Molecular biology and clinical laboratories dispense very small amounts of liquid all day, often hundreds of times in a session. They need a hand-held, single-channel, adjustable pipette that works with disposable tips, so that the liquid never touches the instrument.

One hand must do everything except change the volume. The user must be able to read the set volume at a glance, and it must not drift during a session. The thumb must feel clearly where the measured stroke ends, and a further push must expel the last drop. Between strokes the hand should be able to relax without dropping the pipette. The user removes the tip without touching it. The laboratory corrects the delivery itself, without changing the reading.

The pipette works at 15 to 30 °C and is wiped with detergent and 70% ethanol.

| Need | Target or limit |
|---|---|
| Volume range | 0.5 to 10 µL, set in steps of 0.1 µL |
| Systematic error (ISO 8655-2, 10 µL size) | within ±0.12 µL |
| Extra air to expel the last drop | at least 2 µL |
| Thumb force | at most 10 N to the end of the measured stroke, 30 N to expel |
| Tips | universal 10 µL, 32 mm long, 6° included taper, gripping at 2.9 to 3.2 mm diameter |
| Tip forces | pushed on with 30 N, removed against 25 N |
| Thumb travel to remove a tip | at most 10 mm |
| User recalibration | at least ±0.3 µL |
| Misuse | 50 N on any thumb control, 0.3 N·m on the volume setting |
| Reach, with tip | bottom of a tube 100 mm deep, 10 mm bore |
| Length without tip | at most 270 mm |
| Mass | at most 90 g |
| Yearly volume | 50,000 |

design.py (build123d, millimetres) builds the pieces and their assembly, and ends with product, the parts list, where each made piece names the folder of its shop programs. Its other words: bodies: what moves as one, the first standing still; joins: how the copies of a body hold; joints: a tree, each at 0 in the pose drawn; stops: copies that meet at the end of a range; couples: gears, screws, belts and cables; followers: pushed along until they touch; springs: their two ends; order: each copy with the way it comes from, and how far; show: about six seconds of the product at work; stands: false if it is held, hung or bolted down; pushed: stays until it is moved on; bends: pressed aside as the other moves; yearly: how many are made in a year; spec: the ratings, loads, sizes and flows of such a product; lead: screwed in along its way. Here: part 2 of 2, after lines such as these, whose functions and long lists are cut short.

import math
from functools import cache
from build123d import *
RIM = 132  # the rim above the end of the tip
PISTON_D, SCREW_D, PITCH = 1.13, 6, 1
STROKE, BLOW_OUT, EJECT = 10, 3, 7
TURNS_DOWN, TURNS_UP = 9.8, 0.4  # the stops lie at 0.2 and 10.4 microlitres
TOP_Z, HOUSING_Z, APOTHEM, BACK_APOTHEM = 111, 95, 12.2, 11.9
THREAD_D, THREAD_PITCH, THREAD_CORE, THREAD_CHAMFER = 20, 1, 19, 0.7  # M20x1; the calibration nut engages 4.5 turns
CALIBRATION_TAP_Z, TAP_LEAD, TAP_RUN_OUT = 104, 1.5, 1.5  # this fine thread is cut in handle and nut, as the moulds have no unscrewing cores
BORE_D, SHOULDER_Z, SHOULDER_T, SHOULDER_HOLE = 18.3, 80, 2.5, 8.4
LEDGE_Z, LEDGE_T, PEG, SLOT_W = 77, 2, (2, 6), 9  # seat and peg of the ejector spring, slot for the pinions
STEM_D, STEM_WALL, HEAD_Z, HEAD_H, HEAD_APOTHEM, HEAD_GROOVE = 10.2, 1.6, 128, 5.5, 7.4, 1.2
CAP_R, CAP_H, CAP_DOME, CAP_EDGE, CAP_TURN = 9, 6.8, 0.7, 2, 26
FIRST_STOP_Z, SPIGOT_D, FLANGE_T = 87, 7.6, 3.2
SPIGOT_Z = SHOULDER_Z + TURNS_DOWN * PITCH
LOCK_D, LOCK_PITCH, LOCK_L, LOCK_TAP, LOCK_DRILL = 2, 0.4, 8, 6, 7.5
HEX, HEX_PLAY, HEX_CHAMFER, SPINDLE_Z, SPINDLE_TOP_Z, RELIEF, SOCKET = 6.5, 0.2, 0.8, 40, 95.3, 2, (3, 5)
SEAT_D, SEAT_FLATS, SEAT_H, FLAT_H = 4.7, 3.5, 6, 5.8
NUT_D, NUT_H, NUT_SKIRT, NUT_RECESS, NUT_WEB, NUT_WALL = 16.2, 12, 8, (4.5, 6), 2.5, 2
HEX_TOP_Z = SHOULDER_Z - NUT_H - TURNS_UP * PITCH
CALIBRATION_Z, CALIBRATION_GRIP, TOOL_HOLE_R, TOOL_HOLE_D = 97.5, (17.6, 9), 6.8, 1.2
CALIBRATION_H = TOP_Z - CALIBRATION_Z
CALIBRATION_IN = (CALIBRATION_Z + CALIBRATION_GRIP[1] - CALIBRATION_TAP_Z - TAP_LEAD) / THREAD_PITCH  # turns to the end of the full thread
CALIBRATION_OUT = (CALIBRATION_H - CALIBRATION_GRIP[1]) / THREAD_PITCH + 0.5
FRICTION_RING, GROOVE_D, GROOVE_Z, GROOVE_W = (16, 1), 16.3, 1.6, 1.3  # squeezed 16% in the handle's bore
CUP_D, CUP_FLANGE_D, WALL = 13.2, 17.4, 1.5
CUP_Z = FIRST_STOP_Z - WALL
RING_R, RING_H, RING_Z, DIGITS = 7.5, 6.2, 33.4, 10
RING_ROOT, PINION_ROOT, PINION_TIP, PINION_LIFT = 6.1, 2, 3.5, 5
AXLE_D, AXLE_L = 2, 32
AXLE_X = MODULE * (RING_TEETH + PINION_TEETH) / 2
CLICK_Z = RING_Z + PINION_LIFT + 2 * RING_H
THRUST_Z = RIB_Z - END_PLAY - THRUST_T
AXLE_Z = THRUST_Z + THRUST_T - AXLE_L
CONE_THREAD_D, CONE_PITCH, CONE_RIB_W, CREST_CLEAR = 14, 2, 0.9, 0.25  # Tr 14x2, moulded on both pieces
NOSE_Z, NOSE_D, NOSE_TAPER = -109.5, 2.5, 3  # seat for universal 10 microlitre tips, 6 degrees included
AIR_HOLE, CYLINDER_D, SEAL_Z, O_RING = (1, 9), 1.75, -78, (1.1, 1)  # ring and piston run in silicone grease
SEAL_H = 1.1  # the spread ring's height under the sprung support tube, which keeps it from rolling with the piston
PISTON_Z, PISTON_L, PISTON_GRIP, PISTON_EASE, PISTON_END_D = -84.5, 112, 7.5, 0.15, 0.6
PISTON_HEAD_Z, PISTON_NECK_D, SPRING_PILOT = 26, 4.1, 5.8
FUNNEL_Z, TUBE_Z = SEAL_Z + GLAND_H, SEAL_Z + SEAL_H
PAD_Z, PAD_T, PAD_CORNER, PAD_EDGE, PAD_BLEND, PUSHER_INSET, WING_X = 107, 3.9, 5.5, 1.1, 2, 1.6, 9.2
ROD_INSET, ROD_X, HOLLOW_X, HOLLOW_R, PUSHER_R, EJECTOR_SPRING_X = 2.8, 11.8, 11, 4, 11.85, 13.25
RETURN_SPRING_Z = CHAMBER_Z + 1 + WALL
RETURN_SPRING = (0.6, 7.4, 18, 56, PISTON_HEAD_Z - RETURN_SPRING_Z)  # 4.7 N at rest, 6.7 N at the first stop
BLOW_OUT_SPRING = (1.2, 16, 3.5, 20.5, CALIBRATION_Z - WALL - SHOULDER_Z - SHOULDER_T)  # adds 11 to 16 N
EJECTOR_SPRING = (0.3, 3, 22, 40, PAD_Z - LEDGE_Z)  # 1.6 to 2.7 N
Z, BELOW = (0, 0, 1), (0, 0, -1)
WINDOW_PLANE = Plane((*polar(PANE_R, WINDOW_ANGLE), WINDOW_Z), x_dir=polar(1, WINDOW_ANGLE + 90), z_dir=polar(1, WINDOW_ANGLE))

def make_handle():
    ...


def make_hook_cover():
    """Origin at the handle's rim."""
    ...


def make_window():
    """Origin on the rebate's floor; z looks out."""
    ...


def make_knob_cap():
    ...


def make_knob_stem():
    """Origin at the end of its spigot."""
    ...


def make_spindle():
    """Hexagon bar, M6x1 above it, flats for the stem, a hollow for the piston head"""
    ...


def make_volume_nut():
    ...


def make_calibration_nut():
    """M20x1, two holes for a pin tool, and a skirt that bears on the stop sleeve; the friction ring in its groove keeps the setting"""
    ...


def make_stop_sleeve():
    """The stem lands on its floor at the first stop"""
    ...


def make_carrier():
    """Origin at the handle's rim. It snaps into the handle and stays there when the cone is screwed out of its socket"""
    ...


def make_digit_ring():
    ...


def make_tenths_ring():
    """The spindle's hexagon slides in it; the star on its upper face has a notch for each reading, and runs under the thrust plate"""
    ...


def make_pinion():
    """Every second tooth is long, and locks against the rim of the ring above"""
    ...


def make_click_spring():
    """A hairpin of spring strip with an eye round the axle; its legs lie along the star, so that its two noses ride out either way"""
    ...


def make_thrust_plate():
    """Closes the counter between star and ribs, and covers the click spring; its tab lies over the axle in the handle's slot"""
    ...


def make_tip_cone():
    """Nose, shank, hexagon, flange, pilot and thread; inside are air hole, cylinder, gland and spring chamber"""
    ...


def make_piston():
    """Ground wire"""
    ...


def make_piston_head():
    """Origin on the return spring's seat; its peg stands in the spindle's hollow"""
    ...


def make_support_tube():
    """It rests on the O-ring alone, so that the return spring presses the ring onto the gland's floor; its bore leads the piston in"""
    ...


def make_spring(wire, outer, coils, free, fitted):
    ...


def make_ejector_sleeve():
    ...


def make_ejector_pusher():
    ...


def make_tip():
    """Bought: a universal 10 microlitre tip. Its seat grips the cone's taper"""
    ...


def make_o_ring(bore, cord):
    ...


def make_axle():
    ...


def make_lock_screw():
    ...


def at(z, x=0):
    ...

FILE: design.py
if __name__ == "__main__":
    digit_ring, pinion = make_digit_ring(), make_pinion()
    assembly = Compound(children=[
        Pos(at(0)) * make_handle(),  # Handle-1
        Pos(at(0)) * make_hook_cover(),  # Hook cover-1
        Pos(at(0)) * WINDOW_PLANE.location * make_window(),  # Window-1
        Pos(at(HEAD_Z)) * Rot(0, 0, CAP_TURN) * make_knob_cap(),  # Knob cap-1
        Pos(at(SPIGOT_Z)) * make_knob_stem(),  # Knob stem-1
        Pos(at(SPINDLE_TOP_Z + FLANGE_T)) * make_lock_screw(),  # Lock screw-1
        Pos(at(SPINDLE_Z)) * make_spindle(),  # Spindle-1
        Pos(at(SHOULDER_Z - NUT_H)) * make_volume_nut(),  # Volume nut-1
        Pos(at(CALIBRATION_Z)) * make_calibration_nut(),  # Calibration nut-1
        Pos(at(CALIBRATION_Z + GROOVE_Z + GROOVE_W / 2)) * make_o_ring(*FRICTION_RING),  # Friction ring-1
        Pos(at(CUP_Z)) * make_stop_sleeve(),  # Stop sleeve-1
        Pos(at(SHOULDER_Z + SHOULDER_T)) * make_spring(*BLOW_OUT_SPRING),  # Blow-out spring-1
        Pos(at(0)) * make_carrier(),  # Carrier-1
        Pos(at(AXLE_Z, AXLE_X)) * make_axle(),  # Axle-1
        *[Pos(at(RING_Z + k * RING_H)) * digit_ring for k in range(2)],  # Digit ring
        Pos(at(RING_Z + 2 * RING_H)) * make_tenths_ring(),  # Tenths ring-1
        *[Pos(at(RING_Z + PINION_LIFT + k * RING_H, AXLE_X)) * pinion for k in range(2)],  # Pinion
        Pos(at(CLICK_Z)) * make_click_spring(),  # Click spring-1
        Pos(at(THRUST_Z)) * make_thrust_plate(),  # Thrust plate-1
        Pos(at(0)) * make_tip_cone(),  # Tip cone-1
        Pos(at(SEAL_Z + SEAL_H / 2)) * make_o_ring(*O_RING),  # O-ring-1
        Pos(at(TUBE_Z)) * make_support_tube(),  # Support tube-1
        Pos(at(RETURN_SPRING_Z)) * make_spring(*RETURN_SPRING),  # Return spring-1
        Pos(at(PISTON_Z)) * make_piston(),  # Piston-1
        Pos(at(PISTON_HEAD_Z)) * make_piston_head(),  # Piston head-1
        Pos(at(0)) * make_ejector_pusher(),  # Ejector pusher-1
        Pos(at(LEDGE_Z, EJECTOR_SPRING_X)) * make_spring(*EJECTOR_SPRING),  # Ejector spring-1
        Pos(at(0)) * make_ejector_sleeve(),  # Ejector sleeve-1
        Pos(at(-RIM)) * make_tip(),  # Tip-1
    ])

WHITE, BLUE, BLACK, STEEL = "#e6e6e8 plastic", "#3f76a8 plastic", "black plastic", "stainless steel"
ACETAL, STAINLESS = "acetal (POM)", "stainless steel 304"


def made(name, material, finish, **more):
    return {name: {"folder": name.lower().replace(" ", "_").replace("-", "_"), "material": material, "finish": finish, **more}}


def thread(male, d, pitch, z0, z1):
    return {"male": male, "d": d, "pitch": pitch, "from": [0, 0, z0], "to": [0, 0, z1]}


def joint(name, kind, on, moves, z, x=0, **more):
    return {"name": name, "type": kind, "on": on, "moves": moves, "at": at(z, x), "axis": Z, **more}


def put(copy, way, travel):
    return {"put": [copy], "from": way, "travel": travel}


product = {
    "name": "Adjustable micropipette, 0.5 to 10 microlitres",
    "yearly": 50000,
    "stands": False,
    "pieces": {
        **made("Handle", "ABS", WHITE, threads=[thread(False, THREAD_D, THREAD_PITCH, TOP_Z, CALIBRATION_TAP_Z)]),
        **made("Hook cover", "PP", BLUE),
        **made("Window", "PC", "clear"),
        **made("Knob cap", "PP", BLUE),
        **made("Knob stem", ACETAL, WHITE),
        **made("Spindle", "brass C360", "brass", threads=[thread(True, SCREW_D, PITCH, SPINDLE_TOP_Z - SEAT_H - SPINDLE_Z, HEX_TOP_Z + RELIEF - SPINDLE_Z)]),
        **made("Volume nut", ACETAL, WHITE, threads=[thread(False, SCREW_D, PITCH, 0, NUT_H)]),
        **made("Calibration nut", ACETAL, WHITE, threads=[thread(True, THREAD_D, THREAD_PITCH, CALIBRATION_GRIP[1], CALIBRATION_H)]),
        **made("Stop sleeve", ACETAL, WHITE),
        **made("Blow-out spring", STAINLESS, STEEL),
        **made("Carrier", ACETAL, BLACK),
        **made("Digit ring", ACETAL, BLACK),
        **made("Tenths ring", ACETAL, BLACK),
        **made("Pinion", "PA6", WHITE),
        **made("Click spring", "stainless spring steel 301", STEEL, flexible=True),
        **made("Thrust plate", STAINLESS, STEEL),
        **made("Tip cone", "PPS-GF40", BLACK),
        **made("Support tube", ACETAL, WHITE),
        **made("Return spring", STAINLESS, STEEL),
        **made("Piston", "stainless steel 316", STEEL),
        **made("Piston head", ACETAL, WHITE),
        **made("Ejector pusher", ACETAL, BLUE),
        **made("Ejector spring", STAINLESS, STEEL),
        **made("Ejector sleeve", "PP", BLUE),
        "Lock screw": {"bought": f"ISO7045 M{LOCK_D}x{LOCK_L}", "material": STAINLESS, "finish": STEEL},
        "Axle": {"bought": f"ISO2338 {AXLE_D}x{AXLE_L}", "material": STAINLESS, "finish": STEEL},
        "O-ring": {"bought": "ORING {}x{}".format(*O_RING), "material": "rubber FKM"},
        "Friction ring": {"bought": "ORING {}x{}".format(*FRICTION_RING), "material": "rubber EPDM"},
        "Tip": {"bought": "universal pipette tip 10 microlitres", "material": "PP", "finish": "clear", "grams": 0.12},
    },
    "bodies": {
        "frame": ["Handle-1"],
        "nut": ["Volume nut-1"],
        "knob": ["Spindle-1", "Knob stem-1", "Lock screw-1", "Knob cap-1"],
        "piston": ["Piston-1", "Piston head-1"],
        "calibration nut": ["Calibration nut-1", "Friction ring-1"],
        "stop sleeve": ["Stop sleeve-1"],
        "tenths ring": ["Tenths ring-1"],
        "upper pinion": ["Pinion-2"],
        "units ring": ["Digit ring-2"],
        "lower pinion": ["Pinion-1"],
        "tens ring": ["Digit ring-1"],
        "ejector": ["Ejector pusher-1", "Ejector sleeve-1"],
        "tip": ["Tip-1"],
    },
    "joins": [
        ["Hook cover-1", "Handle-1", "snap"],
        ["Window-1", "Handle-1", "snap"],
        ["Carrier-1", "Handle-1", "snap"],
        ["Knob cap-1", "Knob stem-1", "snap"],
        ["Ejector sleeve-1", "Ejector pusher-1", "snap"],
        ["Lock screw-1", "Spindle-1", "glue"],  # removable thread-locking compound
        ["Carrier-1", "Axle-1", "overmould"],
        ["Piston head-1", "Piston-1", "overmould"],
    ],

    "joints": [
        # The range is that at 10.0 and follows the setting; the return spring holds the knob up through the piston head
        joint("stroke", "slide", "frame", "nut", SHOULDER_Z, range=[-STROKE - BLOW_OUT, 0], holds_by=["Piston head-1", "Spindle-1"]),
        joint("volume", "screw", "nut", "knob", SHOULDER_Z, pitch=PITCH, range=[-360 * TURNS_DOWN, 360 * TURNS_UP]),
        joint("piston", "slide", "frame", "piston", SEAL_Z, range=[-STROKE - BLOW_OUT, TURNS_UP * PITCH]),
        # Half a turn either way calibrates; unscrewed, the nut stays on the stem until the knob is off
        joint("calibration", "screw", "frame", "calibration nut", TOP_Z, pitch=THREAD_PITCH, range=[-360 * CALIBRATION_IN, 360 * CALIBRATION_OUT], comes_out=True,
              holds_by=["Friction ring-1", "Handle-1"]),
        # The sleeve slides in the handle's bore; the nut only sets where it rests
        joint("blow-out", "slide", "calibration nut", "stop sleeve", CUP_Z, range=[-BLOW_OUT, 0]),
        joint("tenths", "hinge", "frame", "tenths ring", RING_Z + 2 * RING_H, holds_by=["Click spring-1", "Tenths ring-1"]),
        joint("first carry", "hinge", "frame", "upper pinion", RING_Z + PINION_LIFT + RING_H, AXLE_X),
        joint("units", "hinge", "frame", "units ring", RING_Z + RING_H),
        joint("second carry", "hinge", "frame", "lower pinion", RING_Z + PINION_LIFT, AXLE_X),
        joint("tens", "hinge", "frame", "tens ring", RING_Z),
        joint("eject", "slide", "frame", "ejector", LEDGE_Z, range=[-EJECT, 0]),
        joint("tip", "slide", "frame", "tip", NOSE_Z, range=[-40, 0], comes_out=True, holds_by=["Tip-1", "Tip cone-1"]),
    ],
    "stops": [
        {"joint": "stroke", "at": 0, "between": ["Volume nut-1", "Handle-1"]},
        {"joint": "stroke", "at": -STROKE - BLOW_OUT, "between": ["Knob stem-1", "Stop sleeve-1"]},  # they meet at the first stop and go on together to the second
        {"joint": "calibration", "at": -360 * CALIBRATION_IN, "between": ["Calibration nut-1", "Handle-1"]},
        {"joint": "blow-out", "at": -BLOW_OUT, "between": ["Stop sleeve-1", "Handle-1"]},
        {"joint": "blow-out", "at": 0, "between": ["Stop sleeve-1", "Calibration nut-1"]},
        {"joint": "volume", "at": 360 * TURNS_UP, "between": ["Spindle-1", "Volume nut-1"]},
        {"joint": "volume", "at": -360 * TURNS_DOWN, "between": ["Knob stem-1", "Volume nut-1"]},
        {"joint": "eject", "at": 0, "between": ["Ejector sleeve-1", "Tip cone-1"]},
        {"joint": "eject", "at": -EJECT, "between": ["Ejector pusher-1", "Handle-1"]},
    ],
    "followers": [
        {"joint": "piston", "between": ["Piston head-1", "Spindle-1"], "toward": 1},
        {"joint": "blow-out", "between": ["Stop sleeve-1", "Knob stem-1"], "toward": 1},
        {"joint": "first carry", "between": ["Pinion-2", "Tenths ring-1"], "pushed": True},
        {"joint": "units", "between": ["Digit ring-2", "Pinion-2"], "pushed": True},
        {"joint": "second carry", "between": ["Pinion-1", "Digit ring-2"], "pushed": True},
        {"joint": "tens", "between": ["Digit ring-1", "Pinion-1"], "pushed": True},
        {"joint": "tip", "between": ["Tip-1", "Ejector sleeve-1"], "pushed": True},
    ],
    "couples": [{"follows": "tenths", "drive": "volume", "ratio": 1, "between": ["Tenths ring-1", "Spindle-1"]}],
    "bends": [["Click spring-1", "Tenths ring-1"]],
    "springs": [
        {"copy": "Return spring-1", "from": ["frame", at(RETURN_SPRING_Z)], "to": ["piston", at(PISTON_HEAD_Z)]},
        {"copy": "Blow-out spring-1", "from": ["frame", at(SHOULDER_Z + SHOULDER_T)], "to": ["stop sleeve", at(CALIBRATION_Z - WALL)]},
        {"copy": "Ejector spring-1", "from": ["frame", at(LEDGE_Z, EJECTOR_SPRING_X)], "to": ["ejector", at(PAD_Z, EJECTOR_SPRING_X)]},
    ],
    "order": [  # threaded pieces are screwed in, and axle and piston stand in the moulds of carrier and head
        {"put": ["Handle-1"]},
        {"group": "screw", "steps": [{"put": ["Spindle-1"]}, put("Volume nut-1", Z, 32)]},
        put("@screw", BELOW, 100),
        {"group": "calibrator", "steps": [{"put": ["Calibration nut-1"]}, put("Friction ring-1", BELOW, 6)]},
        *[put(copy, Z, 30) for copy in ("Blow-out spring-1", "Stop sleeve-1", "@calibrator", "Knob stem-1")],
        put("Lock screw-1", Z, 42),  # the handle stands on a mandrel that backs the spindle
        put("Knob cap-1", Z, 8),
        {"group": "counter", "steps": [{"put": ["Carrier-1"]}, *[put(copy, Z, 34) for copy in ("Axle-1", "Digit ring-1", "Pinion-1", "Digit ring-2", "Pinion-2", "Tenths ring-1", "Click spring-1", "Thrust plate-1")]]},
        put("@counter", BELOW, 55),  # upright, with counter and knob at 10.0; the knob is turned until the hexagon enters
        put("Hook cover-1", Z, 8),
        put("Window-1", list(WINDOW_PLANE.z_dir), 6),
        {"group": "piston", "steps": [{"put": ["Piston-1"]}, put("Piston head-1", Z, 10)]},
        {"group": "cone", "steps": [{"put": ["Tip cone-1"]}, *[put(copy, Z, 105) for copy in ("O-ring-1", "Support tube-1", "Return spring-1")], put("@piston", Z, 115)]},
        {**put("@cone", BELOW, 45), "lead": CONE_PITCH, "at": at(0)},
        put("Ejector spring-1", Z, 36),
        put("Ejector pusher-1", Z, 115),
        put("Ejector sleeve-1", BELOW, 120),
        put("Tip-1", BELOW, 12),
    ],
    "spec": {
        "size": [None, None, 268],
        "grams": 80,
        "work": [{"drive": "stroke", "by": "finger", "out": "piston", "travel": STROKE + BLOW_OUT, "newtons": 1}, {"drive": "eject", "by": "finger", "out": "tip", "travel": 5, "newtons": 25}],
        "loads": [{"joint": "stroke", "newtons": 50}, {"joint": "eject", "newtons": 50}, {"joint": "volume", "newton_metres": 0.3},
                  {"on": "Tip cone-1", "newtons": 30, "way": Z, "at": at(NOSE_Z)}],
        "flows": [{"of": "air", "bar": 0.1, "in": [0, 0, 10], "out": at(PISTON_Z - 1), "bore": 0.3}],
    },
    "show": [
        {"move": {"volume": -720}, "seconds": 2, "steady": True},
        {"move": {"stroke": 2 * PITCH - STROKE}, "seconds": 0.6},
        {"move": {"stroke": 0}, "seconds": 0.7},
        {"move": {"stroke": 2 * PITCH - STROKE - BLOW_OUT}, "seconds": 0.8},
        {"move": {"stroke": 0}, "seconds": 0.5},
        {"move": {"eject": -EJECT}, "seconds": 1.5, "steady": True},
        {"move": {"eject": 0}, "seconds": 0.4},
    ],
}
